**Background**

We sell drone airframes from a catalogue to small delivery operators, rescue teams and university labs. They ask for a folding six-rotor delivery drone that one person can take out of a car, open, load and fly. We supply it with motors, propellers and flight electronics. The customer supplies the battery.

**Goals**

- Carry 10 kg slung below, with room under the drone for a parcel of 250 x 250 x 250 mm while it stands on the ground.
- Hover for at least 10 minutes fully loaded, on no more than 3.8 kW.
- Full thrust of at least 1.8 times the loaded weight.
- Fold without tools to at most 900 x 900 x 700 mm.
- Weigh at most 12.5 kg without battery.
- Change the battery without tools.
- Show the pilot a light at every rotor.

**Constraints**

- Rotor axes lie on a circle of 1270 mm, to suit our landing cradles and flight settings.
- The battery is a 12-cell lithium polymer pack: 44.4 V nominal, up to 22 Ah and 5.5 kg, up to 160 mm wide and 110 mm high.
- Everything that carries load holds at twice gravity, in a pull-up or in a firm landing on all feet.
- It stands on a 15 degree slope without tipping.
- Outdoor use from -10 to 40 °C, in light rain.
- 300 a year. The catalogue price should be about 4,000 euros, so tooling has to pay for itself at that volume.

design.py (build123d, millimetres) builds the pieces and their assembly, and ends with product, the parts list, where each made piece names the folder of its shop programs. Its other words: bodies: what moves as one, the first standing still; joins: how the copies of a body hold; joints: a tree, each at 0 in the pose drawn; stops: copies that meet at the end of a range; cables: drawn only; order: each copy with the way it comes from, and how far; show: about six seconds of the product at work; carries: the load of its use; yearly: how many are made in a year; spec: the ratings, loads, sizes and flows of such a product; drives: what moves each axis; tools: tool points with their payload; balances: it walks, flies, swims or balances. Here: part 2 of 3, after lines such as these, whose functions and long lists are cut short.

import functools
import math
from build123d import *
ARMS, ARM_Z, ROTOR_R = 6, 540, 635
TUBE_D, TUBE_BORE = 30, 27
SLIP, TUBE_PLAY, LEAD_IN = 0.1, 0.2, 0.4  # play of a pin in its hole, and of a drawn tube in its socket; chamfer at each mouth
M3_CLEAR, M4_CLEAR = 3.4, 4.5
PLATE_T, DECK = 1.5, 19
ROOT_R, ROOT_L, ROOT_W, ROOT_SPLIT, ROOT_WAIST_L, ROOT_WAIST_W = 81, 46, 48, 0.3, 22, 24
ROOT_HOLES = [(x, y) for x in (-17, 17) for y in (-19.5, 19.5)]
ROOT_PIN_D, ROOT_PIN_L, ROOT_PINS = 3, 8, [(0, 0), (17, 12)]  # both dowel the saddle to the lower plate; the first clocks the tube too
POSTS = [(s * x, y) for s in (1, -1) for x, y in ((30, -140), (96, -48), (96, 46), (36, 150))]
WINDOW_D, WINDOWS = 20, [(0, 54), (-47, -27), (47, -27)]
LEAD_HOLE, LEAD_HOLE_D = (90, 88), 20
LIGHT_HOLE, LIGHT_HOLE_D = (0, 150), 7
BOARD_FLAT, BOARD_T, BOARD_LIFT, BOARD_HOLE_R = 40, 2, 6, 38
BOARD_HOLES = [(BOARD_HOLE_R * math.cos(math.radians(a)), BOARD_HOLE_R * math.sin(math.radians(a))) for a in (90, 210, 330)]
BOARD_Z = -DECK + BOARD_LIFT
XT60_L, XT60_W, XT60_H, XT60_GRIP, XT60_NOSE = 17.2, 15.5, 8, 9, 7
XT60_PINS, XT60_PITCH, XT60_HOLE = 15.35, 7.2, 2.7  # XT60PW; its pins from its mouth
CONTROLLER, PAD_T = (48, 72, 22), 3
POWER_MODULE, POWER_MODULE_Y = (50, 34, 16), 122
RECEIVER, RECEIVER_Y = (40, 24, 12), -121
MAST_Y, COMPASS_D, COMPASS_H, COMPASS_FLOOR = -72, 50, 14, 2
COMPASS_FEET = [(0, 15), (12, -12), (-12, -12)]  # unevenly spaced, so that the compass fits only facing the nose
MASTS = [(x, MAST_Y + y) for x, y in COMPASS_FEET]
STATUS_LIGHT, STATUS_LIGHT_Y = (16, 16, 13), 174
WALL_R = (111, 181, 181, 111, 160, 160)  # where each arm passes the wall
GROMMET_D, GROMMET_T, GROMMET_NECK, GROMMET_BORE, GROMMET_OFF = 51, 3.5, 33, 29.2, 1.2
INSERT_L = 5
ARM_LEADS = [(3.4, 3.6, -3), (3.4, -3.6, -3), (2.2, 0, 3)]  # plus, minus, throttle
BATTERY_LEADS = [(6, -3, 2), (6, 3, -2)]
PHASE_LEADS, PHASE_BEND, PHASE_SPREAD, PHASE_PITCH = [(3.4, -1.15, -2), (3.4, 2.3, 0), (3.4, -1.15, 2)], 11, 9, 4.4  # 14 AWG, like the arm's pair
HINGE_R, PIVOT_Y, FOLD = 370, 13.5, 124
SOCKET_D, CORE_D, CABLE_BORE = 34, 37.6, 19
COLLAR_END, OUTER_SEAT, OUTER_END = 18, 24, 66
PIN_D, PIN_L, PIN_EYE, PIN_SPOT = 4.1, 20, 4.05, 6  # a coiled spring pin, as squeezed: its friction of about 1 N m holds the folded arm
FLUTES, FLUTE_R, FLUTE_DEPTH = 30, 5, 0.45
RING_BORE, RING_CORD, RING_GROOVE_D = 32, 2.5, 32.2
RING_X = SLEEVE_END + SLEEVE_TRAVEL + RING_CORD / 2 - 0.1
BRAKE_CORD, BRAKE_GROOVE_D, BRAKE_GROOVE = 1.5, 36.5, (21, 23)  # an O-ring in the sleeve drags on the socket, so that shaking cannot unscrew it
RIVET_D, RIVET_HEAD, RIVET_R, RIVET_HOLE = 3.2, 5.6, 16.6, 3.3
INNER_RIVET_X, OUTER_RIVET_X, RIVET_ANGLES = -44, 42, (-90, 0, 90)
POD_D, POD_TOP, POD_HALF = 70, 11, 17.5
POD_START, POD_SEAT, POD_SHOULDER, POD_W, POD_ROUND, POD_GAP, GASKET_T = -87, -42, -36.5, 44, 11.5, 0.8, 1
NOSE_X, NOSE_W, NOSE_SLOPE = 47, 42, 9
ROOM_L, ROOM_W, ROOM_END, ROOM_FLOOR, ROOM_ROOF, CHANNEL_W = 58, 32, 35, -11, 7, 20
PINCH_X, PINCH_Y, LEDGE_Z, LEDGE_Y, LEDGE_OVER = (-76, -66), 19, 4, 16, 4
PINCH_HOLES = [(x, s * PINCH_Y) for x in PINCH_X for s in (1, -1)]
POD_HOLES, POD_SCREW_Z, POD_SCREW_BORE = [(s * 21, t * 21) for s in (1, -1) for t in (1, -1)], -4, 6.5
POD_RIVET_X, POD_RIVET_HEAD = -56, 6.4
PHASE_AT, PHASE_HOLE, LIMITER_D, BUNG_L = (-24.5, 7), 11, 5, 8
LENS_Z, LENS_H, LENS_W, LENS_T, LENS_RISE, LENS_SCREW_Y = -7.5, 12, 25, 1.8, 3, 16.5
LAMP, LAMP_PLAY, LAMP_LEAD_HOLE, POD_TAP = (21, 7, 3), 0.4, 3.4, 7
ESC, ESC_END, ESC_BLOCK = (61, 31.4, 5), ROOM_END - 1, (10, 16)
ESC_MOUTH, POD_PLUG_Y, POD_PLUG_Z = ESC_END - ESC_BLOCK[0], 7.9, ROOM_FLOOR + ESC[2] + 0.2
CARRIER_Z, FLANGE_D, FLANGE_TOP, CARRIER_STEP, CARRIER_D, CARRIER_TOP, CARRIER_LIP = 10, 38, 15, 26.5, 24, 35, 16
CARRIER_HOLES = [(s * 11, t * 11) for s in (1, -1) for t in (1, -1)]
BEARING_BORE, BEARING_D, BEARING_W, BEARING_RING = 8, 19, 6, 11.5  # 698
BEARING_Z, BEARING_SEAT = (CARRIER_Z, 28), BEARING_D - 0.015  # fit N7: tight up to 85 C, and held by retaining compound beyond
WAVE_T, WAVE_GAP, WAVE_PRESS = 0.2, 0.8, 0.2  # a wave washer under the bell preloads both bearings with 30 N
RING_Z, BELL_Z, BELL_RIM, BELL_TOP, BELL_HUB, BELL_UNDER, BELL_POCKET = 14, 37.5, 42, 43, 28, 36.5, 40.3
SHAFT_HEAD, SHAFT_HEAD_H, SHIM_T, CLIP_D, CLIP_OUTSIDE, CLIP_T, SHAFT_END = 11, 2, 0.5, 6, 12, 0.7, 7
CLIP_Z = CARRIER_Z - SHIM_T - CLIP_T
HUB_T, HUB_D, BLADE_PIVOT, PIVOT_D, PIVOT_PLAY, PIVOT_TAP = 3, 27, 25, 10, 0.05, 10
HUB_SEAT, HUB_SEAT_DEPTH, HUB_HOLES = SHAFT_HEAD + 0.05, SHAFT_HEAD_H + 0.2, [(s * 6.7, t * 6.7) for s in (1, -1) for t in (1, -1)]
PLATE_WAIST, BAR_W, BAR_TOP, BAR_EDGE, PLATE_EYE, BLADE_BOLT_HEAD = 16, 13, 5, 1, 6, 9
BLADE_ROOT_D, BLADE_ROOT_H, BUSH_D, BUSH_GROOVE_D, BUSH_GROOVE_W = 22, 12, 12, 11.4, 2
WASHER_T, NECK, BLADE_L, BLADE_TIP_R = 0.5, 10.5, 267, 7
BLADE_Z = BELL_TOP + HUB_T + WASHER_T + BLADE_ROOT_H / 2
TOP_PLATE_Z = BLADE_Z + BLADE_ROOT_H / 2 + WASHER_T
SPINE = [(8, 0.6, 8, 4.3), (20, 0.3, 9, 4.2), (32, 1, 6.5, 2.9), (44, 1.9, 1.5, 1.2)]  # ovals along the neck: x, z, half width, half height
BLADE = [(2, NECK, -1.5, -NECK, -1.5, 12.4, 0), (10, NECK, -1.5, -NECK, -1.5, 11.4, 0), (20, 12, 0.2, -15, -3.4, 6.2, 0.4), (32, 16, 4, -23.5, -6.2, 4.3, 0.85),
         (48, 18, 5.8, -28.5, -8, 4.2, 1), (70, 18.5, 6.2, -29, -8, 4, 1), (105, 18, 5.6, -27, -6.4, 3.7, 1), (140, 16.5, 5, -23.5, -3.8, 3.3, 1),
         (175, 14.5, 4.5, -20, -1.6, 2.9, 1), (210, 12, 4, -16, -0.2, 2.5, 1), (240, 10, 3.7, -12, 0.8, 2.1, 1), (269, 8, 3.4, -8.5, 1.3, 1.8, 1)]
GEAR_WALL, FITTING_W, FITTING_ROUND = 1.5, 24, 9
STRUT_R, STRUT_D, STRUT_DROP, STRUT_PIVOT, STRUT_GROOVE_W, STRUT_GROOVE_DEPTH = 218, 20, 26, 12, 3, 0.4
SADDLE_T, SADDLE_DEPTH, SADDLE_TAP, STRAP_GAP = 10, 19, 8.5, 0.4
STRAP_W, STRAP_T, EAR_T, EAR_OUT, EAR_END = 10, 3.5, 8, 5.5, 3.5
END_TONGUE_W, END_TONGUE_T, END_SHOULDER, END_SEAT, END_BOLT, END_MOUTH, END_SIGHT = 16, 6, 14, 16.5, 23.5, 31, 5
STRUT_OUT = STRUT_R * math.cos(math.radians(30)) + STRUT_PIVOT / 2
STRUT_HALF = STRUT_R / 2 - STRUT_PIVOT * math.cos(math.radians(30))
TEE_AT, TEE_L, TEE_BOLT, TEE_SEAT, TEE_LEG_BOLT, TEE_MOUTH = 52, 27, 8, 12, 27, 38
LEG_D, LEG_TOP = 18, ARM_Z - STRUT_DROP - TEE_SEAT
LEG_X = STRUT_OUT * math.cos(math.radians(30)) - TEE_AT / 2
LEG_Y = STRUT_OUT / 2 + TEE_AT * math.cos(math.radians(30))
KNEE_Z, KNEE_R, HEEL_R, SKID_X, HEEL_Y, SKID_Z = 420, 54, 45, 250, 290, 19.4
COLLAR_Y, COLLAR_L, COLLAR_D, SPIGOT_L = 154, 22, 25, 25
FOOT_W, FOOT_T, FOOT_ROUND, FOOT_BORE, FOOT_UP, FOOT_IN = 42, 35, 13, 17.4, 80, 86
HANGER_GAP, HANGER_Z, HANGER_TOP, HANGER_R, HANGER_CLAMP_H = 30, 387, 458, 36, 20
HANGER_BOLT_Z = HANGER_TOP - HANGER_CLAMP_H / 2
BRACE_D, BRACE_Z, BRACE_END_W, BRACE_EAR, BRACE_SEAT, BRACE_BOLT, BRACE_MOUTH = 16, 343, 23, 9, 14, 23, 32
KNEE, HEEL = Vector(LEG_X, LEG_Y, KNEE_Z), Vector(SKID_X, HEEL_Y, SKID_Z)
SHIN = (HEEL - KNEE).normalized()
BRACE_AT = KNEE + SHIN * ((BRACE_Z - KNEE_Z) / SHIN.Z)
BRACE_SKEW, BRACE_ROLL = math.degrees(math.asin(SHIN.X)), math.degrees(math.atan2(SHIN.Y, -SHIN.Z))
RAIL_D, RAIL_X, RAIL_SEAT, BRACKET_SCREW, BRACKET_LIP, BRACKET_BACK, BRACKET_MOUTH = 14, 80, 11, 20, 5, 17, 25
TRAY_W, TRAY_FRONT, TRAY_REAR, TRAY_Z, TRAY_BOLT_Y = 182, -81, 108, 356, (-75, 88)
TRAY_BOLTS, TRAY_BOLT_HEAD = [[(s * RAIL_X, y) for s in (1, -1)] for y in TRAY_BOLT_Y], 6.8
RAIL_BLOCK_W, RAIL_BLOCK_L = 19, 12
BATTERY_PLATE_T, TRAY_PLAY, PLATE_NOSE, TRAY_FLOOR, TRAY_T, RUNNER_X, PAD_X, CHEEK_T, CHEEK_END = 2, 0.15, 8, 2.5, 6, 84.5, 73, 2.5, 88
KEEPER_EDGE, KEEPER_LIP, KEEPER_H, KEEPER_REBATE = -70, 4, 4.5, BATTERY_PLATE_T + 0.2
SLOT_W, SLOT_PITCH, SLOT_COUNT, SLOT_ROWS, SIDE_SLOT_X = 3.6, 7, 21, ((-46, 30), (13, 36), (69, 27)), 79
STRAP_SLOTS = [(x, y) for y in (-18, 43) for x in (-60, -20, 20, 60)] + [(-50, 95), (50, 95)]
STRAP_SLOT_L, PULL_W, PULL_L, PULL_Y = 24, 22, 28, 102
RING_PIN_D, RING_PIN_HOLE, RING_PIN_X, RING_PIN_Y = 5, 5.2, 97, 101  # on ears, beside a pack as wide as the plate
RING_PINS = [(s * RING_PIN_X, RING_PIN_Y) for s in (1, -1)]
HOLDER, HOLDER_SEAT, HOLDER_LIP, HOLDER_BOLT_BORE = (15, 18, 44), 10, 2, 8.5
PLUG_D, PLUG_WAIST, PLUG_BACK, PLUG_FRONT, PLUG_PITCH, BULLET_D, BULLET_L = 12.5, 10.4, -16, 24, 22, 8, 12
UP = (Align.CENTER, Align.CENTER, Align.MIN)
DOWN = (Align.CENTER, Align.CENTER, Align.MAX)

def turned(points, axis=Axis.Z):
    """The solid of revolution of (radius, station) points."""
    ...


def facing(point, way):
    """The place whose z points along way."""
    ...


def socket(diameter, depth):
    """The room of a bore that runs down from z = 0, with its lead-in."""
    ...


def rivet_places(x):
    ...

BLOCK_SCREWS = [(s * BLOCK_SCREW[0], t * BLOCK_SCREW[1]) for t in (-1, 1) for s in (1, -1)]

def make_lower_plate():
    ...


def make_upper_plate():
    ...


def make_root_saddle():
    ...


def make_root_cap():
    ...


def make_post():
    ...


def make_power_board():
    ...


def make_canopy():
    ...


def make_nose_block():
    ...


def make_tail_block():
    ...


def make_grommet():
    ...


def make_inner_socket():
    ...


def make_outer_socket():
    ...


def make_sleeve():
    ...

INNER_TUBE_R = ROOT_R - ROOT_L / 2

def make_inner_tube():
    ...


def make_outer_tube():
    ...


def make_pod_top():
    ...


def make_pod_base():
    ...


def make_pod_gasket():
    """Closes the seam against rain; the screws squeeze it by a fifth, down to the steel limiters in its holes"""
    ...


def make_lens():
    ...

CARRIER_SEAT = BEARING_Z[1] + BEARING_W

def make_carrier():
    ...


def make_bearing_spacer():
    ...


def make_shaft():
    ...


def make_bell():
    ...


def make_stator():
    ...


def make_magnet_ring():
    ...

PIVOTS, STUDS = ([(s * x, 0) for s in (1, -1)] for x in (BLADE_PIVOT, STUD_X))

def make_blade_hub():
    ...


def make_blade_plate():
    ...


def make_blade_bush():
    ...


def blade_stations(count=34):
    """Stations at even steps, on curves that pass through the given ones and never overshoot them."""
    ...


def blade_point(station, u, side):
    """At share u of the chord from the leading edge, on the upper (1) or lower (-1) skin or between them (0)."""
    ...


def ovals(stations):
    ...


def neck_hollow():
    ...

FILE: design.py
@functools.cache
def make_blade_ccw():
    shares = [(1 - math.cos(math.pi * k / 10)) / 2 for k in range(11)]
    skin = lambda station, side: Edge.make_spline([blade_point(station, u, side) for u in shares], parameters=list(range(11)))
    r, h = BLADE_ROOT_D / 2, BLADE_ROOT_H / 2
    with BuildPart() as blade:
        add(Solid.make_loft([Wire([skin(station, 1), skin(station, -1)]) for station in blade_stations()]))
        tip = BLADE[-1]
        with BuildSketch(Plane.XY.offset(-20)):
            with Locations((BLADE_L - BLADE_TIP_R - 4, (tip[1] + tip[3]) / 2)):
                Rectangle(20, 40, align=(Align.MIN, Align.CENTER))
                Ellipse(BLADE_TIP_R + 4, (tip[1] - tip[3]) / 2 + 2.5, mode=Mode.SUBTRACT)
        extrude(amount=40, mode=Mode.SUBTRACT)
        add(ovals(SPINE))
        with Locations((0, 0, -h)):
            Box(2 * BLADE_ROOT_D, 2 * BLADE_ROOT_D, h, align=DOWN, mode=Mode.SUBTRACT)
        add(turned([(0, -h), (r - 0.1, -h), (r, -1.5), (r, 1.5), (r - 0.1, h), (0, h)]))
        add(neck_hollow(), mode=Mode.SUBTRACT)
        Cylinder(BUSH_GROOVE_D / 2, 2 * h, mode=Mode.SUBTRACT)
        add(make_blade_bush(), mode=Mode.SUBTRACT)
    return blade.part


def make_blade_cw():
    with BuildPart() as blade:
        add(mirror(make_blade_ccw(), Plane.XZ, mode=Mode.PRIVATE))
    return blade.part


# ---------------------------------------------------------------- Struts and landing gear
def strap(diameter):
    r = diameter / 2
    with BuildPart() as part:
        with BuildSketch() as plan:
            Circle(r + STRAP_T)
            Rectangle(2 * (r + EAR_OUT + EAR_END), 2 * (STRAP_GAP + EAR_T))
            fillet(plan.vertices().filter_by(lambda v: abs(v.X) < r + STRAP_T - 0.01 and v.Y > 1), 1.6)
            Circle(r, mode=Mode.SUBTRACT)
            with Locations((0, STRAP_GAP)):
                Rectangle(4 * diameter, diameter, align=(Align.CENTER, Align.MAX), mode=Mode.SUBTRACT)
        extrude(amount=STRAP_W / 2, both=True)
        with Locations(*[facing((s * (r + EAR_OUT), 0, 0), (0, 1, 0)) for s in (1, -1)]):
            Hole(M3_CLEAR / 2)
    return part.part


def make_arm_strap():
    return strap(TUBE_D)


def make_leg_strap():
    return strap(LEG_D)


def make_arm_saddle():
    ear = TUBE_D / 2 + EAR_OUT
    with BuildPart() as saddle:
        with BuildSketch() as plan:
            with Locations((0, -STRAP_GAP)):
                Rectangle(2 * (ear + EAR_END), SADDLE_DEPTH - STRAP_GAP, align=(Align.CENTER, Align.MAX))
            fillet(plan.vertices().group_by(Axis.Y)[0], 6)
            Circle(TUBE_D / 2, mode=Mode.SUBTRACT)
        extrude(amount=SADDLE_T / 2, both=True)
        with Locations(*[facing((s * ear, -STRAP_GAP, 0), (0, 1, 0)) for s in (1, -1)]):
            Hole(3 / 2, SADDLE_TAP)
        with Locations(*[facing((s * STRUT_PIVOT, -SADDLE_DEPTH, 0), (0, -1, 0)) for s in (1, -1)]):
            Hole(4 / 2)
    return saddle.part


def gear_tube(diameter, half, holes=()):
    """Along x about its middle; holes: (diameter, x, way)."""
    with BuildPart() as tube:
        with BuildSketch(Plane.YZ):
            Circle(diameter / 2)
            Circle(diameter / 2 - GEAR_WALL, mode=Mode.SUBTRACT)
        extrude(amount=half, both=True)
        for size, x, way in holes:
            with Locations(facing((x, 0, 0), way)):
                Cylinder(size / 2, 2 * diameter, mode=Mode.SUBTRACT)
    return tube.part


ACROSS, BRACE_ACROSS = (0, 1, 0), tuple(Vector(0, 1, 0).rotate(Axis.X, BRACE_ROLL))
STRUT = (STRUT_D, STRUT_HALF - END_SEAT, [(M4_CLEAR, x, ACROSS) for x in (END_BOLT - STRUT_HALF, STRUT_HALF - END_BOLT, TEE_AT - TEE_BOLT, TEE_AT + TEE_BOLT)])
SKID = (LEG_D, COLLAR_Y - COLLAR_L / 2, [])
BRACE = (BRACE_D, BRACE_AT.X - BRACE_SEAT, [(M4_CLEAR, s * (BRACE_AT.X - BRACE_BOLT), BRACE_ACROSS) for s in (1, -1)]
         + [(M4_CLEAR, s * RAIL_X + t * BRACKET_SCREW, ACROSS) for s in (1, -1) for t in (1, -1)])
RAIL = (RAIL_D, BRACE_AT.Y - RAIL_SEAT, [(M3_CLEAR, y, (0, 0, 1)) for y in TRAY_BOLT_Y])


def make_strut():
    with BuildPart() as strut:
        add(gear_tube(*STRUT))
        with Locations((0, 0, STRUT_D / 2 - STRUT_GROOVE_DEPTH)):
            Box(2 * STRUT_HALF, STRUT_GROOVE_W, STRUT_D, align=UP, mode=Mode.SUBTRACT)
    return strut.part


def make_skid():
    return gear_tube(*SKID)


def make_brace():
    return gear_tube(*BRACE)


def make_rail():
    return gear_tube(*RAIL)


def make_strut_end():
    """From the pivot screw along the strut's axis."""
    top = STRUT_DROP - SADDLE_DEPTH
    with BuildPart() as end:
        with BuildSketch(Plane.YZ.offset(END_SHOULDER)):
            RectangleRounded(FITTING_W, FITTING_W, FITTING_ROUND)
        extrude(amount=END_MOUTH - END_SHOULDER)
        with BuildSketch(Plane.XY.offset(top)):
            Circle(END_TONGUE_W / 2)
            Rectangle(END_SHOULDER, END_TONGUE_W, align=(Align.MIN, Align.CENTER))
            Circle(M4_CLEAR / 2, mode=Mode.SUBTRACT)
        extrude(amount=-END_TONGUE_T)
        with Locations(facing((END_MOUTH, 0, 0), (1, 0, 0))):
            add(socket(STRUT_D + TUBE_PLAY, END_MOUTH - END_SEAT), mode=Mode.SUBTRACT)
        with Locations(facing((END_BOLT, 0, 0), ACROSS)):
            Hole(M4_CLEAR / 2)
        with Locations((END_BOLT, 0, 0)):
            Cylinder(END_SIGHT / 2, FITTING_W, align=UP, mode=Mode.SUBTRACT)
    return end.part


def make_leg_tee():
    with BuildPart() as tee:
        with BuildSketch(Plane.YZ) as end:
            Rectangle(FITTING_W, FITTING_W)
            fillet(end.vertices().group_by(Axis.Y)[-1], FITTING_ROUND)
        extrude(amount=TEE_L / 2, both=True)
        with BuildSketch(Plane.XY.offset(-FITTING_W / 2)):
            RectangleRounded(FITTING_W - 1, FITTING_W, FITTING_ROUND)
        extrude(amount=FITTING_W / 2 - TEE_MOUTH)
        with Locations(*[facing((s * TEE_L / 2, 0, 0), (s, 0, 0)) for s in (1, -1)]):
            add(socket(STRUT_D + TUBE_PLAY, TEE_L - 1), mode=Mode.SUBTRACT)
        with Locations(facing((0, 0, -TEE_MOUTH), (0, 0, -1))):
            add(socket(LEG_D + TUBE_PLAY, TEE_MOUTH - TEE_SEAT), mode=Mode.SUBTRACT)
        with Locations(*[facing((x, 0, z), ACROSS) for x, z in TEE_HOLES]):
            Hole(M4_CLEAR / 2)
    return tee.part


TEE_HOLES = [(-TEE_BOLT, 0), (TEE_BOLT, 0), (0, -TEE_LEG_BOLT)]


def bent(corners, radii):
    """The centre line through the corners, with a bend of each radius between the straights."""
    edges, start = [], Vector(corners[0])
    for before, corner, after, radius in zip(corners, corners[1:], corners[2:], radii):
        corner = Vector(corner)
        come, go = (corner - Vector(before)).normalized(), (Vector(after) - corner).normalized()
        back = radius * math.tan(math.radians(come.get_angle(go)) / 2)
        edges += [Edge.make_line(start, corner - come * back), Edge.make_tangent_arc(corner - come * back, come, corner + go * back)]
        start = corner + go * back
    return Wire(edges + [Edge.make_line(start, corners[-1])])


def bent_tube(corners, radii, holes):
    """Bent in temper T4, then aged to T6 (8 h at 175 C)."""
    path = bent(corners, radii)
    with BuildPart() as tube:
        with BuildSketch(Plane(path @ 0, z_dir=path % 0)):
            Circle(LEG_D / 2)
            Circle(LEG_D / 2 - GEAR_WALL, mode=Mode.SUBTRACT)
        sweep(path=path)
        with Locations(*[facing(point, way) for point, way in holes]):
            Cylinder(M4_CLEAR / 2, LEG_D + 4, mode=Mode.SUBTRACT)
    return tube.part


LEG_HEAD = Vector(LEG_X, LEG_Y, LEG_TOP)
LEG = ([tuple(p - LEG_HEAD) for p in (LEG_HEAD, KNEE, HEEL, Vector(SKID_X, COLLAR_Y + COLLAR_L / 2, SKID_Z))], (KNEE_R, HEEL_R),
       [((0, 0, TEE_SEAT - TEE_LEG_BOLT), tuple(Vector(1, 0, 0).rotate(Axis.Z, 30))), ((0, 0, HANGER_BOLT_Z - LEG_TOP), (1, 0, 0))])
HANGER_Y = LEG_Y - HANGER_GAP
HANGER = ([(0, -HANGER_Y, 0), (0, -HANGER_Y, HANGER_Z - HANGER_TOP), (0, HANGER_Y, HANGER_Z - HANGER_TOP), (0, HANGER_Y, 0)], (HANGER_R, HANGER_R),
          [((0, s * HANGER_Y, HANGER_BOLT_Z - HANGER_TOP), (1, 0, 0)) for s in (1, -1)])


@functools.cache
def make_leg():
    return bent_tube(*LEG)


def make_mirrored_leg():
    with BuildPart() as leg:
        add(mirror(make_leg(), Plane.XZ, mode=Mode.PRIVATE))
    return leg.part


def make_hanger():
    return bent_tube(*HANGER)


def make_hanger_clamp():
    with BuildPart() as clamp:
        with BuildSketch():
            RectangleRounded(FITTING_W, HANGER_GAP + FITTING_W - 1, FITTING_ROUND)
            with GridLocations(FITTING_W + 6, 0, 2, 1):
                Circle(9, mode=Mode.SUBTRACT)
        extrude(amount=HANGER_CLAMP_H / 2, both=True)
        with GridLocations(0, HANGER_GAP, 1, 2):
            with Locations(*[facing((0, 0, s * HANGER_CLAMP_H / 2), (0, 0, s)) for s in (1, -1)]):
                add(socket(LEG_D + TUBE_PLAY, HANGER_CLAMP_H - 1), mode=Mode.SUBTRACT)
            with Locations(facing((0, 0, 0), (1, 0, 0))):
                Hole(M4_CLEAR / 2)
    return clamp.part


COLLAR_FLUTES, COLLAR_EDGE = 16, 1
SPIGOT_D, COLLAR_BORE = LEG_D - 2 * GEAR_WALL - 0.3, 11  # room for the raw bore and the adhesive


def make_skid_collar():
    with BuildPart() as collar:
        Cylinder(SPIGOT_D / 2, COLLAR_L + 2 * SPIGOT_L)
        chamfer(collar.edges().filter_by(GeomType.CIRCLE), LEAD_IN)
        Cylinder(COLLAR_D / 2, COLLAR_L)
        chamfer(collar.edges().filter_by(GeomType.CIRCLE).group_by(SortBy.RADIUS)[-1], COLLAR_EDGE)
        with PolarLocations(COLLAR_D / 2 + FLUTE_R - FLUTE_DEPTH, COLLAR_FLUTES):
            Cylinder(FLUTE_R, COLLAR_L, mode=Mode.SUBTRACT)
        Hole(COLLAR_BORE / 2)
    return collar.part


HEEL_ANGLE = SHIN.get_angle(Vector(0, -1, 0))


def make_foot():
    """A foam tube as it sits on the bend: from the heel's corner, the skid along +x, the leg toward +y."""
    up = Vector(-FOOT_UP, 0, 0).rotate(Axis.Z, -HEEL_ANGLE)
    with BuildPart() as foot:
        with BuildSketch(Plane.YZ.offset(FOOT_IN)):
            RectangleRounded(FOOT_T, FOOT_W, FOOT_ROUND)
            Circle(FOOT_BORE / 2, mode=Mode.SUBTRACT)
        sweep(path=bent([(FOOT_IN, 0, 0), (0, 0, 0), up], [HEEL_R]))
    return foot.part


ON_LEG = Rot(0, -BRACE_SKEW, 0)  # z up the leg, x out of the saddle


def brace_end_ears():
    with BuildSketch(mode=Mode.PRIVATE) as ears:
        RectangleRounded(BRACE_END_W, BRACE_END_W, FITTING_ROUND - 1)
        RectangleRounded(LEG_D + 2 * (EAR_OUT + EAR_END), SADDLE_T + 2, 3)
        fillet(ears.vertices().filter_by(lambda v: 5 < abs(v.X) < BRACE_END_W / 2), 4.5)
    return ears.sketch


def make_brace_end():
    """From the leg's axis; the brace lies toward -x."""
    ear = LEG_D / 2 + EAR_OUT
    with BuildPart() as end:
        with BuildSketch(Plane.YZ.offset(-BRACE_MOUTH)):
            RectangleRounded(BRACE_END_W, BRACE_END_W, FITTING_ROUND - 1)
        extrude(amount=BRACE_MOUTH + 5)
        with BuildSketch(Plane.YZ.offset(-BRACE_EAR)):
            add(brace_end_ears())
        extrude(amount=BRACE_EAR + 5)
        with Locations(ON_LEG):
            Cylinder(LEG_D / 2, 2 * BRACE_END_W, mode=Mode.SUBTRACT)
            with Locations((-STRAP_GAP, 0, 0)):
                Box(LEG_D, 4 * ear, 2 * BRACE_END_W, align=(Align.MIN, Align.CENTER, Align.CENTER), mode=Mode.SUBTRACT)
            with Locations(*[facing((0, s * ear, 0), (1, 0, 0)) for s in (1, -1)]):
                Hole(3 / 2, BRACE_SEAT)
        with Locations(facing((-BRACE_MOUTH, 0, 0), (-1, 0, 0))):
            add(socket(BRACE_D + TUBE_PLAY, BRACE_MOUTH - BRACE_SEAT), mode=Mode.SUBTRACT)
        with Locations(facing((-BRACE_BOLT, 0, 0), ACROSS)):
            Hole(M4_CLEAR / 2)
    return end.part


def make_rail_bracket():
    """From the brace's axis, which lies along x; the rail rises along z."""
    with BuildPart() as bracket:
        with BuildSketch(Plane.XY.offset(BRACKET_LIP)):
            RectangleRounded(2 * BRACKET_SCREW + 11, BRACE_D - 1, 3)
        extrude(amount=BRACKET_BACK - BRACKET_LIP)
        with Locations((0, 0, BRACKET_LIP)):
            Cylinder(RAIL_D / 2 + 2, BRACKET_MOUTH - BRACKET_LIP, align=UP)
        Cylinder(BRACE_D / 2, 4 * BRACKET_SCREW, rotation=(0, 90, 0), mode=Mode.SUBTRACT)
        with Locations((0, 0, BRACKET_MOUTH)):
            add(socket(RAIL_D + TUBE_PLAY, BRACKET_MOUTH - RAIL_SEAT), mode=Mode.SUBTRACT)
        with GridLocations(2 * BRACKET_SCREW, 0, 2, 1):
            Hole(4 / 2)
    return bracket.part


def make_rail_block():
    with BuildPart() as block:
        with BuildSketch() as plan:
            with Locations((0, -RAIL_BLOCK_W / 2)):
                Rectangle(RAIL_BLOCK_W, TRAY_Z - BRACE_Z + RAIL_BLOCK_W / 2, align=(Align.CENTER, Align.MIN))
            fillet(plan.vertices().group_by(Axis.Y)[0], 6)
            Circle((RAIL_D + TUBE_PLAY) / 2, mode=Mode.SUBTRACT)
        extrude(amount=RAIL_BLOCK_L / 2, both=True)
        with Locations(facing((0, 0, 0), (0, 1, 0))):
            Hole(M3_CLEAR / 2)
    return block.part


TRAY_EAR, CHEEK_X, FRONT_BAR_END = 2 * (TRAY_REAR - RING_PIN_Y), TRAY_W / 2 + TRAY_PLAY, KEEPER_EDGE + KEEPER_LIP


def tray_plan(width, front):
    """A rectangle with an ear for each ring pin."""
    with BuildSketch(mode=Mode.PRIVATE) as plan:
        with Locations((0, front)):
            Rectangle(width, TRAY_REAR - front, align=(Align.CENTER, Align.MIN))
        with Locations((0, RING_PIN_Y)):
            SlotCenterToCenter(2 * RING_PIN_X, TRAY_EAR)
        fillet(plan.vertices().filter_by(lambda v: front < v.Y < RING_PIN_Y and abs(v.X) < RING_PIN_X), 3.2)
    return plan.sketch


def tray_room(half_width, front, rear):
    with BuildSketch(mode=Mode.PRIVATE) as room:
        with Locations((0, front)):
            RectangleRounded(2 * half_width, rear - front, 3.2, align=(Align.CENTER, Align.MIN))
    return room.sketch


def make_tray_frame():
    """An open U: two runners, a low bar at the front, and a pad over each rail block."""
    beyond, pad = TRAY_REAR + TRAY_EAR, RAIL_BLOCK_L / 2 + 1
    with BuildPart() as frame:
        with BuildSketch():
            add(tray_plan(2 * (CHEEK_X + CHEEK_T), TRAY_FRONT))
            add(tray_room(PAD_X, FRONT_BAR_END, beyond), mode=Mode.SUBTRACT)
            add(tray_room(RUNNER_X, FRONT_BAR_END, TRAY_BOLT_Y[1] - pad), mode=Mode.SUBTRACT)
            add(tray_room(RUNNER_X, TRAY_BOLT_Y[1] + pad, beyond), mode=Mode.SUBTRACT)
        extrude(amount=TRAY_T + BATTERY_PLATE_T)
        with BuildSketch(Plane.XY.offset(TRAY_T)):
            Rectangle(2 * CHEEK_X, 2 * beyond)
            with Locations((0, CHEEK_END)):
                Rectangle(2 * TRAY_W, beyond, align=(Align.CENTER, Align.MIN))
        extrude(amount=BATTERY_PLATE_T, mode=Mode.SUBTRACT)
        with BuildSketch(Plane.XY.offset(TRAY_FLOOR)):
            Rectangle(2 * PAD_X, 2 * beyond)
            add(tray_room(RUNNER_X, FRONT_BAR_END, beyond))
        extrude(amount=TRAY_T, mode=Mode.SUBTRACT)
        with Locations(*TRAY_BOLTS[0]):
            Hole(M3_CLEAR / 2)
        with Locations((0, 0, TRAY_FLOOR)), Locations(*TRAY_BOLTS[1]):
            CounterSinkHole(M3_CLEAR / 2, TRAY_BOLT_HEAD / 2, counter_sink_angle=90)
        with Locations(*RING_PINS):
            Hole((RING_PIN_D + SLIP) / 2)
    return frame.part


TRAY_SLOTS = [(x, y, length) for y, length in SLOT_ROWS for x in [-SIDE_SLOT_X, *(SLOT_PITCH * (k - SLOT_COUNT // 2) for k in range(SLOT_COUNT)), SIDE_SLOT_X]
              if (abs(x), y) != (SLOT_PITCH, SLOT_ROWS[1][0])]


def make_battery_plate():
    with BuildPart() as plate:
        with BuildSketch() as plan:
            add(tray_plan(TRAY_W, KEEPER_EDGE + 0.2))
            chamfer(plan.vertices().group_by(Axis.Y)[0], PLATE_NOSE)  # leads it in between the cheeks
            with Locations(*RING_PINS):
                SlotCenterToCenter(1, RING_PIN_HOLE, mode=Mode.SUBTRACT)  # the pins hold it lengthwise, the cheeks sideways
            with Locations((0, PULL_Y)):
                SlotOverall(PULL_L + 7, PULL_W + 7, rotation=90)
                SlotOverall(PULL_L, PULL_W, rotation=90, mode=Mode.SUBTRACT)
            for y, length in SLOT_ROWS:
                with Locations(*[(x, y) for x, row, _ in TRAY_SLOTS if row == y]):
                    SlotOverall(length, SLOT_W, rotation=90, mode=Mode.SUBTRACT)
            with Locations(*STRAP_SLOTS):
                SlotOverall(STRAP_SLOT_L, SLOT_W, mode=Mode.SUBTRACT)
        extrude(amount=BATTERY_PLATE_T)
    return plate.part


def make_tray_keeper():
    with BuildPart() as keeper:
        with Locations((0, TRAY_FRONT, 0)):
            Box(TRAY_W, FRONT_BAR_END - TRAY_FRONT, KEEPER_H, align=(Align.CENTER, Align.MIN, Align.MIN))
        fillet(keeper.edges().filter_by(Axis.Z), 2)
        with Locations((0, KEEPER_EDGE, 0)):
            Box(TRAY_W, KEEPER_LIP, KEEPER_REBATE, align=(Align.CENTER, Align.MIN, Align.MIN), mode=Mode.SUBTRACT)
        with Locations(*TRAY_BOLTS[0]):
            Hole(M3_CLEAR / 2)
    return keeper.part


PLUG_SEATS = [(s * PLUG_PITCH / 2, HOLDER[0] / 2) for s in (1, -1)]


def holder_half(keep):
    """From the holder's seat on the hanger clamp: x up the leg, y outward, the plugs along z."""
    out, length, high = HOLDER
    with BuildPart(mode=Mode.PRIVATE) as half:
        with BuildSketch():
            with Locations((0, -HOLDER_LIP)):
                RectangleRounded(high, out + HOLDER_LIP, 4, align=(Align.CENTER, Align.MIN))
            with Locations(*PLUG_SEATS):
                Circle((PLUG_WAIST + SLIP) / 2, mode=Mode.SUBTRACT)
            split(bisect_by=Plane((0, out / 2, 0), z_dir=(0, 1, 0)), keep=keep)
        extrude(amount=length / 2, both=True)
        with Locations(facing((0, 0, 0), (0, 1, 0))):
            Cylinder(M4_CLEAR / 2, 2 * out, mode=Mode.SUBTRACT)
    return half.part


def make_plug_holder():
    with BuildPart() as holder:
        add(holder_half(Keep.BOTTOM))
        Box(HANGER_CLAMP_H + 2 * SLIP, HOLDER_LIP, HOLDER[1], align=(Align.CENTER, Align.MAX, Align.CENTER), mode=Mode.SUBTRACT)
    return holder.part


def make_plug_cap():
    with BuildPart() as cap:
        add(holder_half(Keep.TOP))
        with Locations(facing((0, HOLDER_SEAT, 0), (0, 1, 0))):
            Cylinder(HOLDER_BOLT_BORE / 2, HOLDER[0], align=UP, mode=Mode.SUBTRACT)
    return cap.part


# ---------------------------------------------------------------- Bought parts
def screw(kind, d, length):
    """ISO 4762 cap, ISO 7380 button or ISO 10642 countersunk screw, with its hexagon socket."""
    r, tip = d / 2, 0.12 * d
    cap, cap_r, button, button_r, sunk = d, {3: 2.75, 4: 3.5}[d], 0.55 * d, 0.95 * d, 1.12 * d
    head = {"ISO4762": [(r, 0), (cap_r, 0), (cap_r, 0.9 * cap), (cap_r - 0.1 * d, cap), (0, cap)],
            "ISO7380": [(r, 0), (button_r, 0), (button_r, 0.15 * button), (0.9 * button_r, 0.42 * button), (0.7 * button_r, 0.74 * button), (0.42 * button_r, button), (0, button)],
            "ISO10642": [(r, r - sunk), (sunk, 0), (0, 0)]}[kind]
    with BuildPart() as part:
        add(turned([(0, -length), (r - tip, -length), (r, tip - length), *head]))
        with BuildSketch(Plane.XY.offset(head[-1][1])):
            RegularPolygon((d + 2 if kind == "ISO4762" else d + 1) / 4, 6, major_radius=False)
        extrude(amount=-0.35 * d, mode=Mode.SUBTRACT)
    return part.part


def lock_nut(d):
    flats, hexagon, height = {3: (5.5, 2.4, 4), 4: (7, 3.2, 5)}[d]
    with BuildPart() as nut:
        with BuildSketch():
            RegularPolygon(flats / 2, 6, major_radius=False)
        extrude(amount=hexagon)
        add(turned([(0, hexagon), (0.47 * flats, hexagon), (0.4 * flats, height), (0, height)]))
        Hole(d / 2)
    return nut.part


def ring(bore, outside, height):
    with BuildPart() as part:
        Cylinder(outside / 2, height, align=UP)
        Hole(bore / 2)
    return part.part


def dowel(d, length):
    with BuildPart() as pin:
        Cylinder(d / 2, length, align=UP)
        chamfer(pin.edges().filter_by(GeomType.CIRCLE), d / 10)
    return pin.part


def case(size, corner=3):
    with BuildPart() as part:
        with BuildSketch():
            RectangleRounded(size[0], size[1], corner)
        extrude(amount=size[2])
        chamfer(part.edges().group_by(Axis.Z)[-1], corner / 3)
    return part.part


def insert():
    with BuildPart() as part:
        Cylinder(4 / 2, INSERT_L, align=DOWN)
        Hole(3 / 2)
    return part.part


def make_rivet():
    r, head, grip = RIVET_D / 2, RIVET_HEAD / 2, RIVET_R - TUBE_BORE / 2 + 0.17
    with BuildPart() as rivet:
        add(turned([(0.8, 0), (head, 0), (r, r - head), (r, -grip), (r + 0.5, -grip), (r + 0.5, -grip - 1), (r - 0.3, -grip - 2), (0.8, -grip - 2)]))
    return rivet.part

def make_domed_rivet():
    r, head, grip = RIVET_D / 2, POD_RIVET_HEAD / 2, POD_HALF - TUBE_BORE / 2 + 0.17
    with BuildPart() as rivet:
        add(turned([(0.8, 1.2), (r, 1.05), (head - 0.6, 0.65), (head, 0.2), (head, 0), (r, 0), (r, -grip), (r + 0.5, -grip), (r + 0.5, -grip - 1), (r - 0.3, -grip - 2), (0.8, -grip - 2)]))
    return rivet.part


def make_hinge_pin():
    with BuildPart() as pin:
        add(dowel(PIN_D, PIN_L))
        Hole(PIN_D / 2 - 0.8)
    return pin.part


def make_wave_washer():
    rise = (WAVE_GAP + WAVE_PRESS - WAVE_T) / 2
    wave = lambda d: Edge.make_spline([Vector(d / 2, 0, rise * (1 + math.cos(math.pi * k / 4))).rotate(Axis.Z, 15 * k) for k in range(24)], periodic=True)
    with BuildPart() as washer:
        add(Solid.extrude(Face.make_surface_from_curves(wave(BEARING_BORE + 0.2), wave(BEARING_RING - 0.2)), (0, 0, WAVE_T)))
    return washer.part


def o_ring(bore, cord):
    with BuildPart() as part:
        Torus((bore + cord) / 2, cord / 2)
    return part.part


def make_clip():
    with BuildPart() as clip:
        with BuildSketch():
            Circle(CLIP_OUTSIDE / 2)
            Circle(CLIP_D / 2, mode=Mode.SUBTRACT)
            Rectangle(CLIP_OUTSIDE, 5.2, align=(Align.MIN, Align.CENTER), mode=Mode.SUBTRACT)
        extrude(amount=CLIP_T)
    return clip.part


def make_ring_pin():
    r, grip = RING_PIN_D / 2, TRAY_T + BATTERY_PLATE_T
    with BuildPart() as pin:
        add(turned([(0, -grip - 3.5), (r - 0.6, -grip - 3.5), (r, -grip - 2.8), (r, 0), (4, 0), (4, 2), (r, 2.5), (r, 8), (0, 8)]))
        with Locations((r - 0.5, 0, -grip - 0.9)):  # sprung ball
            Sphere(1)
        with Locations((0, 0, 15)):
            Torus(10, 0.7, rotation=(0, 90, 0))
    return pin.part


def make_tube_plug():
    stem, head = LEG_D / 2 - GEAR_WALL + 0.04, LEG_D / 2
    with BuildPart() as plug:
        add(turned([(stem - 1.5, 0), (stem - 1.5, -6), (stem - 0.5, -6), (stem, -5), (stem, 0), (head, 0), (head, 0.8), (head - 1, 1.5), (0, 1.5), (0, 0)]))
    return plug.part


def cable_grommet(hole, wall, lip, bores, squeeze=0):
    """Pushed in from above, cone first. A neck that is squeezed in its hole closes the bores on their leads."""
    neck, rim, barb = hole / 2 + squeeze, hole / 2 + lip, hole / 2 + lip / 2
    with BuildPart() as grommet:
        add(turned([(0, -1.5), (hole / 2 - 0.3, -1.5), (barb, 0), (neck, 0), (neck, wall), (rim, wall), (rim, wall + 1.5), (0, wall + 1.5)]))
        for d, x, y in bores:
            with Locations((x, y)):
                Hole(d / 2)
    return grommet.part


def make_phase_grommet():
    """Pushed in from above, and squeezed in its hole; it ends flush with the roof, where the leads begin to bend."""
    neck, rim, wall = PHASE_HOLE / 2 + 0.35, PHASE_HOLE / 2 + 0.8, POD_TOP - ROOM_ROOF
    with BuildPart() as grommet:
        add(turned([(0, 0), (neck - 0.6, 0), (neck, 0.6), (neck, wall), (rim, wall), (rim, wall + 1.5), (0, wall + 1.5)]))
        for d, x, y in PHASE_LEADS:
            with Locations((x, y)):
                Hole(d / 2)
    return grommet.part


def make_tube_bung():
    """The bore squeezes it, so that it seals the tube's end and grips the leads"""
    r = TUBE_BORE / 2 + 1.1
    with BuildPart() as bung:
        add(turned([(0, 0), (r, 0), (r, 1.5 - BUNG_L), (r - 1.5, -BUNG_L), (0, -BUNG_L)]))
        for d, x, y in ARM_LEADS:
            with Locations((x, y)):
                Hole(d / 2)
    return bung.part


def make_xt60_socket():
    """Its mouth at x = 0, facing +x; the two cut corners key it."""
    with BuildPart() as part:
        Box(XT60_L, XT60_W, XT60_H, align=(Align.MAX, Align.CENTER, Align.MIN))
        extrude(xt60_key(), amount=-XT60_NOSE, mode=Mode.SUBTRACT)
        with Locations((-XT60_PINS, 0, 0)), GridLocations(0, XT60_PITCH, 1, 2):
            Cylinder(XT60_HOLE / 2 - 0.1, BOARD_T + 1, align=DOWN)
    return part.part


def xt60_key():
    with BuildSketch(Plane.YZ, mode=Mode.PRIVATE) as key:
        with Locations((0, XT60_H / 2)):
            Rectangle(XT60_W - 2, XT60_H - 2)
        chamfer(key.vertices().group_by(Axis.X)[-1], 2)
    return key.sketch


def phase_key():
    with BuildSketch(Plane.YZ, mode=Mode.PRIVATE) as key:
        with Locations((0, XT60_H / 2)), GridLocations(PHASE_PITCH, 0, 3, 1):
            Circle(2.5)
        with Locations((0, XT60_H / 2)):
            Rectangle(1.5, 3.5, align=(Align.CENTER, Align.MIN))
    return key.sketch


def keyed_plug(key):
    with BuildPart() as part:
        Box(XT60_GRIP, XT60_W, XT60_H, align=(Align.MIN, Align.CENTER, Align.MIN))
        extrude(key, amount=-XT60_NOSE)
    return part.part


POD_PLUG, PHASE_PLUG = (Pos(ESC_MOUTH, s * POD_PLUG_Y, POD_PLUG_Z) * Rot(0, 0, 180) for s in (-1, 1))


def make_speed_controller():
    with BuildPart() as controller:
        for length, height in ((ESC[0], ESC[2]), ESC_BLOCK):
            with BuildSketch(Plane.XY.offset(ROOM_FLOOR)), Locations((ESC_END, 0)):
                Rectangle(length, ESC[1], align=(Align.MAX, Align.CENTER))
            extrude(amount=height)
        upright = controller.edges().filter_by(Axis.Z).group_by(Axis.X)
        fillet(upright[0] + upright[-1], 2.5)
        for place, key in ((POD_PLUG, xt60_key()), (PHASE_PLUG, phase_key())):
            extrude(place * key, amount=-XT60_NOSE, mode=Mode.SUBTRACT)
    return controller.part


def bullet_plug(male):
    """A shrouded pin, or a socket that enters such a shroud: the battery's leads fit one way round only."""
    r, waist, shoulder, bullet, floor = PLUG_D / 2, PLUG_WAIST / 2, HOLDER[1] / 2 + SLIP, BULLET_D / 2, PLUG_FRONT - BULLET_L
    pin = [(r, PLUG_FRONT), (waist, PLUG_FRONT), (waist, floor), (bullet, floor), (bullet, PLUG_FRONT - 3), (bullet - 1, PLUG_FRONT - 2), (0, PLUG_FRONT - 2)]
    bore = [(r, floor), (waist - SLIP, floor), (waist - SLIP, PLUG_FRONT), (bullet, PLUG_FRONT), (bullet, floor), (0, floor)]
    with BuildPart() as plug:
        add(turned([(0, PLUG_BACK), (r - 1, PLUG_BACK), (r, PLUG_BACK + 1), (r, -shoulder), (waist, -shoulder), (waist, shoulder), (r, shoulder), *(pin if male else bore)]))
    return plug.part


def make_compass():
    with BuildPart() as compass:
        Cylinder(COMPASS_D / 2, COMPASS_H, align=UP)
        fillet(compass.edges().sort_by(Axis.Z)[-1], 4)
        with Locations(*[(x, y, COMPASS_H) for x, y in COMPASS_FEET]):
            CounterBoreHole(M3_CLEAR / 2, 6.5 / 2, COMPASS_H - COMPASS_FLOOR)
    return compass.part


# ---------------------------------------------------------------- Where each copy stands
FLIP = Rot(180, 0, 0)
ALONG_X = Rot(0, 90, 0)
HUB = Pos(0, 0, ARM_Z)
LOWER_DECK, UPPER_DECK = HUB * Pos(0, 0, -DECK - PLATE_T), HUB * Pos(0, 0, DECK + PLATE_T)
BOARD_TOP = BOARD_Z + BOARD_T
ARM = [Rot(0, 0, 360 / ARMS * k) * HUB for k in range(ARMS)]
ROOT, CLAMP, HINGE, POD = ([arm * Pos(r, 0, 0) for arm in ARM] for r in (ROOT_R, STRUT_R, HINGE_R, ROTOR_R))
ROTOR = [pod * Rot(0, 0, 90) for pod in POD]
PIVOT = [rotor * Rot(0, 0, a) * Pos(BLADE_PIVOT, 0, BLADE_Z) for rotor in ROTOR for a in (0, 180)]
ON_ARM = Plane.YZ.location  # a strap's bore along the arm
SIDES = [(1, 1), (-1, 1), (-1, -1), (1, -1)]  # the legs: rear, rear, front, front
# Each strut: z up, x toward its leg
STRUTS = [Plane((s * STRUT_OUT * math.cos(math.radians(30)), t * STRUT_OUT / 2, ARM_Z - STRUT_DROP), (-s / 2, t * math.cos(math.radians(30)), 0), (0, 0, 1)).location for s, t in SIDES]
OUTWARD = [(0, -s * t, 0) for s, t in SIDES]
STRUT_ENDS = [strut * Rot(0, 0, a) * Pos(-STRUT_HALF, 0, 0) for strut in STRUTS for a in (0, 180)]
BRACES = [Rot(0, 0, a) * Pos(0, BRACE_AT.Y, BRACE_Z) for a in (0, 180)]
BRACE_ENDS = [brace * Rot(BRACE_ROLL, 0, 0) * Rot(0, 0, a) * Pos(BRACE_AT.X, 0, 0) for brace in BRACES for a in (0, 180)]
HANGER_CLAMPS = [Pos(s * LEG_X, t * (LEG_Y - HANGER_GAP / 2), HANGER_BOLT_Z) for s, t in SIDES]
HOLDER_AT = Plane((LEG_X + FITTING_W / 2, LEG_Y, HANGER_BOLT_Z), (0, 0, 1), (0, 1, 0)).location
TRAY_TOP = TRAY_Z + TRAY_T


def across(place, way, grip):
    """A bolt through the middle of place with its head toward way, and its nut."""
    middle = place * facing((0, 0, 0), way)
    return middle * Pos(0, 0, grip / 2), middle * FLIP * Pos(0, 0, grip / 2)


CROSS = ([across(strut * Pos(x, 0, z), way, FITTING_W) for strut, way in zip(STRUTS, OUTWARD)
          for x, z in [(END_BOLT - STRUT_HALF, 0), (STRUT_HALF - END_BOLT, 0), *((TEE_AT + x, z) for x, z in TEE_HOLES)]]
         + [across(brace * Pos(s * (BRACE_AT.X - BRACE_BOLT), 0, 0), BRACE_ACROSS, BRACE_END_W) for brace in BRACES for s in (1, -1)]
         + [across(Pos(s * LEG_X, t * y, HANGER_BOLT_Z), (s, 0, 0), FITTING_W) for y in (HANGER_Y, LEG_Y) for s, t in SIDES[::-1]])


def each(places, *spots):
    return [place * spot for place in places for spot in spots]


def above(spots, z):
    return [Pos(x, y, z) for x, y in spots]


def below(spots, z):
    return [Pos(x, y, z) * FLIP for x, y in spots]


def ear_screws(diameter):
    return [facing((s * (diameter / 2 + EAR_OUT), STRAP_GAP + EAR_T, 0), (0, 1, 0)) for s in (1, -1)]


LEG_STRAPS = each(BRACE_ENDS, ON_LEG * Rot(0, 0, -90))
PLACES = {
    "Lower plate": [LOWER_DECK],
    "Upper plate": [HUB * Pos(0, 0, DECK)],
    "Root saddle": each(ROOT, FLIP),
    "Root cap": ROOT,
    "Root pin": each(each(ROOT, FLIP), *below(ROOT_PINS, DECK + PLATE_T)),
    "Root screw, thread lock": each(ROOT, *below(ROOT_HOLES, -DECK - PLATE_T)),
    "Root cap screw, thread lock": each(ROOT, *above(ROOT_HOLES, DECK + PLATE_T)),
    "Post": [*each([HUB], *above(POSTS, 0)), *each([UPPER_DECK], *above(MASTS, DECK))],
    "Lower deck screw, thread lock": each([LOWER_DECK], *below(POSTS, 0)),
    "Upper deck screw, thread lock": [*each([UPPER_DECK], *above(POSTS, 0)), *each([HUB], *below(MASTS, DECK))],
    "Power board": [HUB * Pos(0, 0, BOARD_Z)],
    "Board spacer": each([HUB], *above(BOARD_HOLES, -DECK)),
    "Board screw": each([HUB], *above(BOARD_HOLES, BOARD_TOP)),
    "Board nut": each([LOWER_DECK], *below(BOARD_HOLES, 0)),
    "Arm socket": each(ARM, Pos(BOARD_FLAT, 0, BOARD_TOP)),
    "Arm plug": each(ARM, Pos(BOARD_FLAT, 0, BOARD_TOP)),
    "Lead grommet": [LOWER_DECK * Pos(*LEAD_HOLE, 0)],
    "Window grommet": each([HUB], *above(WINDOWS, DECK)),
    "Light grommet": [LOWER_DECK * Pos(*LIGHT_HOLE, 0), HUB * Pos(*LIGHT_HOLE, DECK)],
    "Controller pad": [UPPER_DECK],
    "Flight controller": [UPPER_DECK * Pos(0, 0, PAD_T)],
    "Power module": [UPPER_DECK * Pos(0, POWER_MODULE_Y, 0)],
    "Radio receiver": [UPPER_DECK * Pos(0, RECEIVER_Y, 0)],
    "Compass screw, nylon patch": each([UPPER_DECK], *above(MASTS, 2 * DECK + COMPASS_FLOOR)),
    "Satellite receiver": [UPPER_DECK * Pos(0, MAST_Y, 2 * DECK)],
    "Status light": [LOWER_DECK * Pos(0, STATUS_LIGHT_Y, 0) * FLIP],
    "Canopy": [HUB],
    "Nose block": [HUB],
    "Tail block": [HUB],
    "Canopy insert": each([HUB], *below(BLOCK_SCREWS, -DECK)),
    "Canopy screw, nylon patch": each([LOWER_DECK], *below(BLOCK_SCREWS, 0)),
    "Arm grommet": [arm * Pos(r + GROMMET_OFF, 0, 0) * ALONG_X for arm, r in zip(ARM, WALL_R)],
    "Inner tube": each(ARM, Pos(INNER_TUBE_R, 0, 0)),
    "Inner socket": HINGE,
    "Outer socket": HINGE,
    "Lock sleeve": HINGE,
    "Hinge pin": each(HINGE, Pos(0, PIVOT_Y, -PIN_L / 2)),
    "Sleeve ring": each(HINGE, Pos(RING_X, 0, 0) * ALONG_X),
    "Sleeve brake": each(HINGE, Pos(sum(BRAKE_GROOVE) / 2, 0, 0) * ALONG_X),
    "Inner rivet": each(HINGE, *rivet_places(INNER_RIVET_X)),
    "Outer rivet": each(HINGE, *rivet_places(OUTER_RIVET_X)),
    "Outer tube": each(HINGE, Pos(OUTER_SEAT, 0, 0)),
    "Pod top": POD,
    "Pod base": POD,
    "Pod gasket": each(POD, Pos(0, 0, (POD_GAP - GASKET_T) / 2)),
    "Gasket limiter": each(POD, *above(POD_HOLES, 0)),
    "Phase grommet": each(POD, Pos(*PHASE_AT, ROOM_ROOF)),
    "Tube bung": each(POD, Pos(POD_SEAT, 0, 0) * ON_ARM),
    "Pod rivet": each(POD, Pos(POD_RIVET_X, 0, POD_HALF)),
    "Pinch screw, thread lock": each(POD, *above(PINCH_HOLES, LEDGE_Z)),
    "Pod screw, thread lock": each(POD, *below(POD_HOLES, POD_SCREW_Z)),
    "Speed controller": POD,
    "Pod plug": each(POD, POD_PLUG),
    "Phase plug": each(POD, PHASE_PLUG),
    "Navigation light": each(POD, Pos(NOSE_X - LAMP[2], 0, LENS_Z) * ON_ARM),
    "Lens": each(POD, Pos(NOSE_X, 0, LENS_Z) * ON_ARM),
    "Lens screw, nylon patch": each(POD, *[Pos(NOSE_X + LENS_T, s * LENS_SCREW_Y, LENS_Z) * ALONG_X for s in (1, -1)]),
    "Stator carrier": POD,
    "Carrier screw, thread lock": each(POD, *below(CARRIER_HOLES, ROOM_ROOF)),
    "Motor stator": POD,
    "Bearing outer ring": each(POD, *[Pos(0, 0, z) for z in BEARING_Z]),
    "Bearing inner ring": each(POD, *[Pos(0, 0, z) for z in BEARING_Z]),
    "Bearing spacer": each(POD, Pos(0, 0, CARRIER_Z + BEARING_W)),
    "Motor shaft": ROTOR,
    "Shaft shim": each(ROTOR, Pos(0, 0, CARRIER_Z - SHIM_T)),
    "Shaft clip": each(ROTOR, Pos(0, 0, CLIP_Z)),
    "Wave washer": each(ROTOR, Pos(0, 0, CARRIER_SEAT)),
    "Motor bell": ROTOR,
    "Magnet ring": ROTOR,
    "Blade hub": each(ROTOR, Pos(0, 0, BELL_TOP)),
    "Hub screw, thread lock": each(ROTOR, *above(HUB_HOLES, BELL_TOP + HUB_T)),
    "Blade bush": PIVOT,
    "Lower blade washer": each(PIVOT, Pos(0, 0, -BLADE_ROOT_H / 2 - WASHER_T)),
    "Upper blade washer": each(PIVOT, Pos(0, 0, BLADE_ROOT_H / 2)),
    "Propeller blade CCW": [p for k, p in enumerate(PIVOT) if k // 2 % 2 == 0],
    "Propeller blade CW": [p for k, p in enumerate(PIVOT) if k // 2 % 2 == 1],
    "Blade plate": each(ROTOR, Pos(0, 0, TOP_PLATE_Z)),
    "Blade bolt, thread lock": each(ROTOR, *above(PIVOTS, TOP_PLATE_Z + BAR_TOP)),
    "Plate screw, thread lock": each(ROTOR, *above(STUDS, TOP_PLATE_Z + BAR_TOP)),
    "Arm saddle": each(CLAMP, ON_ARM),
    "Arm strap": each(CLAMP, ON_ARM),
    "Arm strap screw, thread lock": each(each(CLAMP, ON_ARM), *ear_screws(TUBE_D)),
    "Strut": STRUTS,
    "Strut end": STRUT_ENDS,
    "Strut screw, thread lock": each(STRUT_ENDS, Pos(0, 0, STRUT_DROP - SADDLE_DEPTH - END_TONGUE_T) * FLIP),
    "Leg tee": each(STRUTS, Pos(TEE_AT, 0, 0)),
    "Leg": [Rot(0, 0, a) * Pos(LEG_HEAD) for a in (0, 180)],
    "Mirrored leg": [Rot(0, 0, a) * Pos(LEG_X, -LEG_Y, LEG_TOP) for a in (0, 180)],
    "Foot": [Plane((s * SKID_X, t * HEEL_Y, SKID_Z), (0, -t, 0), Vector(0, -t, 0).cross(Vector(-s * SHIN.X, 0, -SHIN.Z))).location for s, t in SIDES],
    "Skid": [Pos(s * SKID_X, 0, SKID_Z) * Rot(0, 0, 90) for s in (1, -1)],
    "Skid collar": [facing((s * SKID_X, t * COLLAR_Y, SKID_Z), (0, t, 0)) for s, t in SIDES],
    "Hanger": [Pos(s * LEG_X, 0, HANGER_TOP) for s in (1, -1)],
    "Hanger clamp": HANGER_CLAMPS,
    "Hanger plug": above([(s * LEG_X, t * HANGER_Y) for s, t in SIDES], HANGER_TOP),
    "Cross bolt": [bolt for bolt, _ in CROSS[:-1]],
    "Holder bolt": [CROSS[-1][0] * Pos(0, 0, HOLDER_SEAT)],
    "Cross nut": [nut for _, nut in CROSS],
    "Brace": BRACES,
    "Brace end": BRACE_ENDS,
    "Leg strap": LEG_STRAPS,
    "Leg strap screw, thread lock": each(LEG_STRAPS, *ear_screws(LEG_D)),
    "Rail": [Pos(s * RAIL_X, 0, BRACE_Z) * Rot(0, 0, 90) for s in (1, -1)],
    "Rail bracket": each(BRACES, *[Pos(s * RAIL_X, 0, 0) * Rot(90, 0, 0) for s in (1, -1)]),
    "Bracket screw, thread lock": each(BRACES, *[facing((s * RAIL_X + t * BRACKET_SCREW, BRACE_D / 2, 0), ACROSS) for s in (1, -1) for t in (1, -1)]),
    "Rail block": [Pos(x, y, BRACE_Z) * Rot(90, 0, 0) for row in TRAY_BOLTS for x, y in row],
    "Tray frame": [Pos(0, 0, TRAY_Z)],
    "Tray keeper": [Pos(0, 0, TRAY_TOP)],
    "Keeper bolt": above(TRAY_BOLTS[0], TRAY_TOP + KEEPER_H),
    "Tray bolt": above(TRAY_BOLTS[1], TRAY_Z + TRAY_FLOOR),
    "Tray nut": below(TRAY_BOLTS[0] + TRAY_BOLTS[1], BRACE_Z - RAIL_BLOCK_W / 2),
    "Battery plate": [Pos(0, 0, TRAY_TOP)],
    "Ring pin": above(RING_PINS, TRAY_TOP + BATTERY_PLATE_T),
    "Plug holder": [HOLDER_AT],
    "Plug cap": [HOLDER_AT],
    "Plus plug": [HOLDER_AT * Pos(*PLUG_SEATS[0], 0)],
    "Minus plug": [HOLDER_AT * Pos(*PLUG_SEATS[1], 0)],
}


def copies(name, piece):
    return [place * piece for place in PLACES[name]]


if __name__ == "__main__":
    rivet, washer = make_rivet(), ring(PIVOT_D + SLIP, BLADE_ROOT_D - 1, WASHER_T)
    button, cap, long_cap = screw("ISO7380", 3, 8), screw("ISO4762", 3, 10), screw("ISO4762", 3, 16)
    assembly = Compound(children=[
        *copies("Lower plate", make_lower_plate()),  # Lower plate
        *copies("Upper plate", make_upper_plate()),  # Upper plate
        *copies("Root saddle", make_root_saddle()),  # Root saddle
        *copies("Root cap", make_root_cap()),  # Root cap
        *copies("Post", make_post()),  # Post
        *copies("Power board", make_power_board()),  # Power board
        *copies("Canopy", make_canopy()),  # Canopy
        *copies("Nose block", make_nose_block()),  # Nose block
        *copies("Tail block", make_tail_block()),  # Tail block
        *copies("Arm grommet", make_grommet()),  # Arm grommet
        *copies("Inner socket", make_inner_socket()),  # Inner socket
        *copies("Outer socket", make_outer_socket()),  # Outer socket
        *copies("Lock sleeve", make_sleeve()),  # Lock sleeve
        *copies("Pod top", make_pod_top()),  # Pod top
        *copies("Pod base", make_pod_base()),  # Pod base
        *copies("Pod gasket", make_pod_gasket()),  # Pod gasket
        *copies("Lens", make_lens()),  # Lens
        *copies("Stator carrier", make_carrier()),  # Stator carrier
        *copies("Bearing spacer", make_bearing_spacer()),  # Bearing spacer
        *copies("Motor shaft", make_shaft()),  # Motor shaft
        *copies("Motor bell", make_bell()),  # Motor bell
        *copies("Blade hub", make_blade_hub()),  # Blade hub
        *copies("Propeller blade CCW", make_blade_ccw()),  # Propeller blade CCW
        *copies("Propeller blade CW", make_blade_cw()),  # Propeller blade CW
        *copies("Blade plate", make_blade_plate()),  # Blade plate
        *copies("Arm saddle", make_arm_saddle()),  # Arm saddle
        *copies("Arm strap", make_arm_strap()),  # Arm strap
        *copies("Strut", make_strut()),  # Strut
        *copies("Strut end", make_strut_end()),  # Strut end
        *copies("Leg tee", make_leg_tee()),  # Leg tee
        *copies("Leg", make_leg()),  # Leg
        *copies("Mirrored leg", make_mirrored_leg()),  # Mirrored leg
        *copies("Skid", make_skid()),  # Skid
        *copies("Skid collar", make_skid_collar()),  # Skid collar
        *copies("Hanger", make_hanger()),  # Hanger
        *copies("Hanger clamp", make_hanger_clamp()),  # Hanger clamp
        *copies("Brace", make_brace()),  # Brace
        *copies("Brace end", make_brace_end()),  # Brace end
        *copies("Leg strap", make_leg_strap()),  # Leg strap
        *copies("Rail", make_rail()),  # Rail
        *copies("Rail bracket", make_rail_bracket()),  # Rail bracket
        *copies("Rail block", make_rail_block()),  # Rail block
        *copies("Tray frame", make_tray_frame()),  # Tray frame
        *copies("Tray keeper", make_tray_keeper()),  # Tray keeper
        *copies("Battery plate", make_battery_plate()),  # Battery plate
        *copies("Plug holder", make_plug_holder()),  # Plug holder
        *copies("Plug cap", make_plug_cap()),  # Plug cap
        *copies("Blade bush", make_blade_bush()),  # Blade bush
        *copies("Inner tube", make_inner_tube()),  # Inner tube
        *copies("Outer tube", make_outer_tube()),  # Outer tube
        *copies("Hinge pin", make_hinge_pin()),  # Hinge pin
        *copies("Root pin", dowel(ROOT_PIN_D, ROOT_PIN_L)),  # Root pin
        *copies("Sleeve ring", o_ring(RING_BORE, RING_CORD)),  # Sleeve ring
        *copies("Sleeve brake", o_ring(SOCKET_D, BRAKE_CORD)),  # Sleeve brake
        *copies("Gasket limiter", ring(3 + SLIP, LIMITER_D, POD_GAP)),  # Gasket limiter
        *copies("Inner rivet", rivet),  # Inner rivet
        *copies("Outer rivet", rivet),  # Outer rivet
        *copies("Pod rivet", make_domed_rivet()),  # Pod rivet
        *copies("Foot", make_foot()),  # Foot
        *copies("Hanger plug", make_tube_plug()),  # Hanger plug
        *copies("Ring pin", make_ring_pin()),  # Ring pin
        *copies("Motor stator", make_stator()),  # Motor stator
        *copies("Magnet ring", make_magnet_ring()),  # Magnet ring
        *copies("Bearing outer ring", ring(BEARING_RING, BEARING_D, BEARING_W)),  # Bearing outer ring
        *copies("Bearing inner ring", ring(BEARING_BORE, BEARING_RING, BEARING_W)),  # Bearing inner ring
        *copies("Shaft shim", ring(BEARING_BORE + SLIP, SHAFT_HEAD, SHIM_T)),  # Shaft shim
        *copies("Wave washer", make_wave_washer()),  # Wave washer
        *copies("Shaft clip", make_clip()),  # Shaft clip
        *copies("Lower blade washer", washer),  # Lower blade washer
        *copies("Upper blade washer", washer),  # Upper blade washer
        *copies("Speed controller", make_speed_controller()),  # Speed controller
        *copies("Pod plug", keyed_plug(xt60_key())),  # Pod plug
        *copies("Phase plug", keyed_plug(phase_key())),  # Phase plug
        *copies("Navigation light", case(LAMP, 2)),  # Navigation light
        *copies("Board spacer", ring(3.2, 7, BOARD_LIFT)),  # Board spacer
        *copies("Arm socket", make_xt60_socket()),  # Arm socket
        *copies("Arm plug", keyed_plug(xt60_key())),  # Arm plug
        *copies("Lead grommet", cable_grommet(LEAD_HOLE_D, PLATE_T, 2, BATTERY_LEADS, 0.7)),  # Lead grommet
        *copies("Window grommet", cable_grommet(WINDOW_D, PLATE_T, 2, [(15, 0, 0)])),  # Window grommet
        *copies("Light grommet", cable_grommet(LIGHT_HOLE_D, PLATE_T, 1.5, [(4, 0, 0)])),  # Light grommet
        *copies("Phase grommet", make_phase_grommet()),  # Phase grommet
        *copies("Tube bung", make_tube_bung()),  # Tube bung
        *copies("Controller pad", case((*CONTROLLER[:2], PAD_T))),  # Controller pad
        *copies("Flight controller", case(CONTROLLER)),  # Flight controller
        *copies("Power module", case(POWER_MODULE)),  # Power module
        *copies("Radio receiver", case(RECEIVER)),  # Radio receiver
        *copies("Satellite receiver", make_compass()),  # Satellite receiver
        *copies("Status light", case(STATUS_LIGHT, 1.5)),  # Status light
        *copies("Plus plug", bullet_plug(male=True)),  # Plus plug
        *copies("Minus plug", bullet_plug(male=False)),  # Minus plug
        *copies("Canopy insert", insert()),  # Canopy insert
        *copies("Root screw, thread lock", screw("ISO4762", 4, 30)),  # Root screw, thread lock
        *copies("Root cap screw, thread lock", screw("ISO7380", 4, 8)),  # Root cap screw, thread lock
        *copies("Compass screw, nylon patch", button),  # Compass screw, nylon patch
        *copies("Lower deck screw, thread lock", button),  # Lower deck screw, thread lock
        *copies("Upper deck screw, thread lock", button),  # Upper deck screw, thread lock
        *copies("Canopy screw, nylon patch", button),  # Canopy screw, nylon patch
        *copies("Lens screw, nylon patch", button),  # Lens screw, nylon patch
        *copies("Carrier screw, thread lock", button),  # Carrier screw, thread lock
        *copies("Plate screw, thread lock", screw("ISO7380", 3, 12)),  # Plate screw, thread lock
        *copies("Pinch screw, thread lock", cap),  # Pinch screw, thread lock
        *copies("Pod screw, thread lock", cap),  # Pod screw, thread lock
        *copies("Hub screw, thread lock", cap),  # Hub screw, thread lock
        *copies("Arm strap screw, thread lock", long_cap),  # Arm strap screw, thread lock
        *copies("Leg strap screw, thread lock", long_cap),  # Leg strap screw, thread lock
        *copies("Board screw", screw("ISO7380", 3, 16)),  # Board screw
        *copies("Blade bolt, thread lock", screw("ISO10642", 4, 12)),  # Blade bolt, thread lock
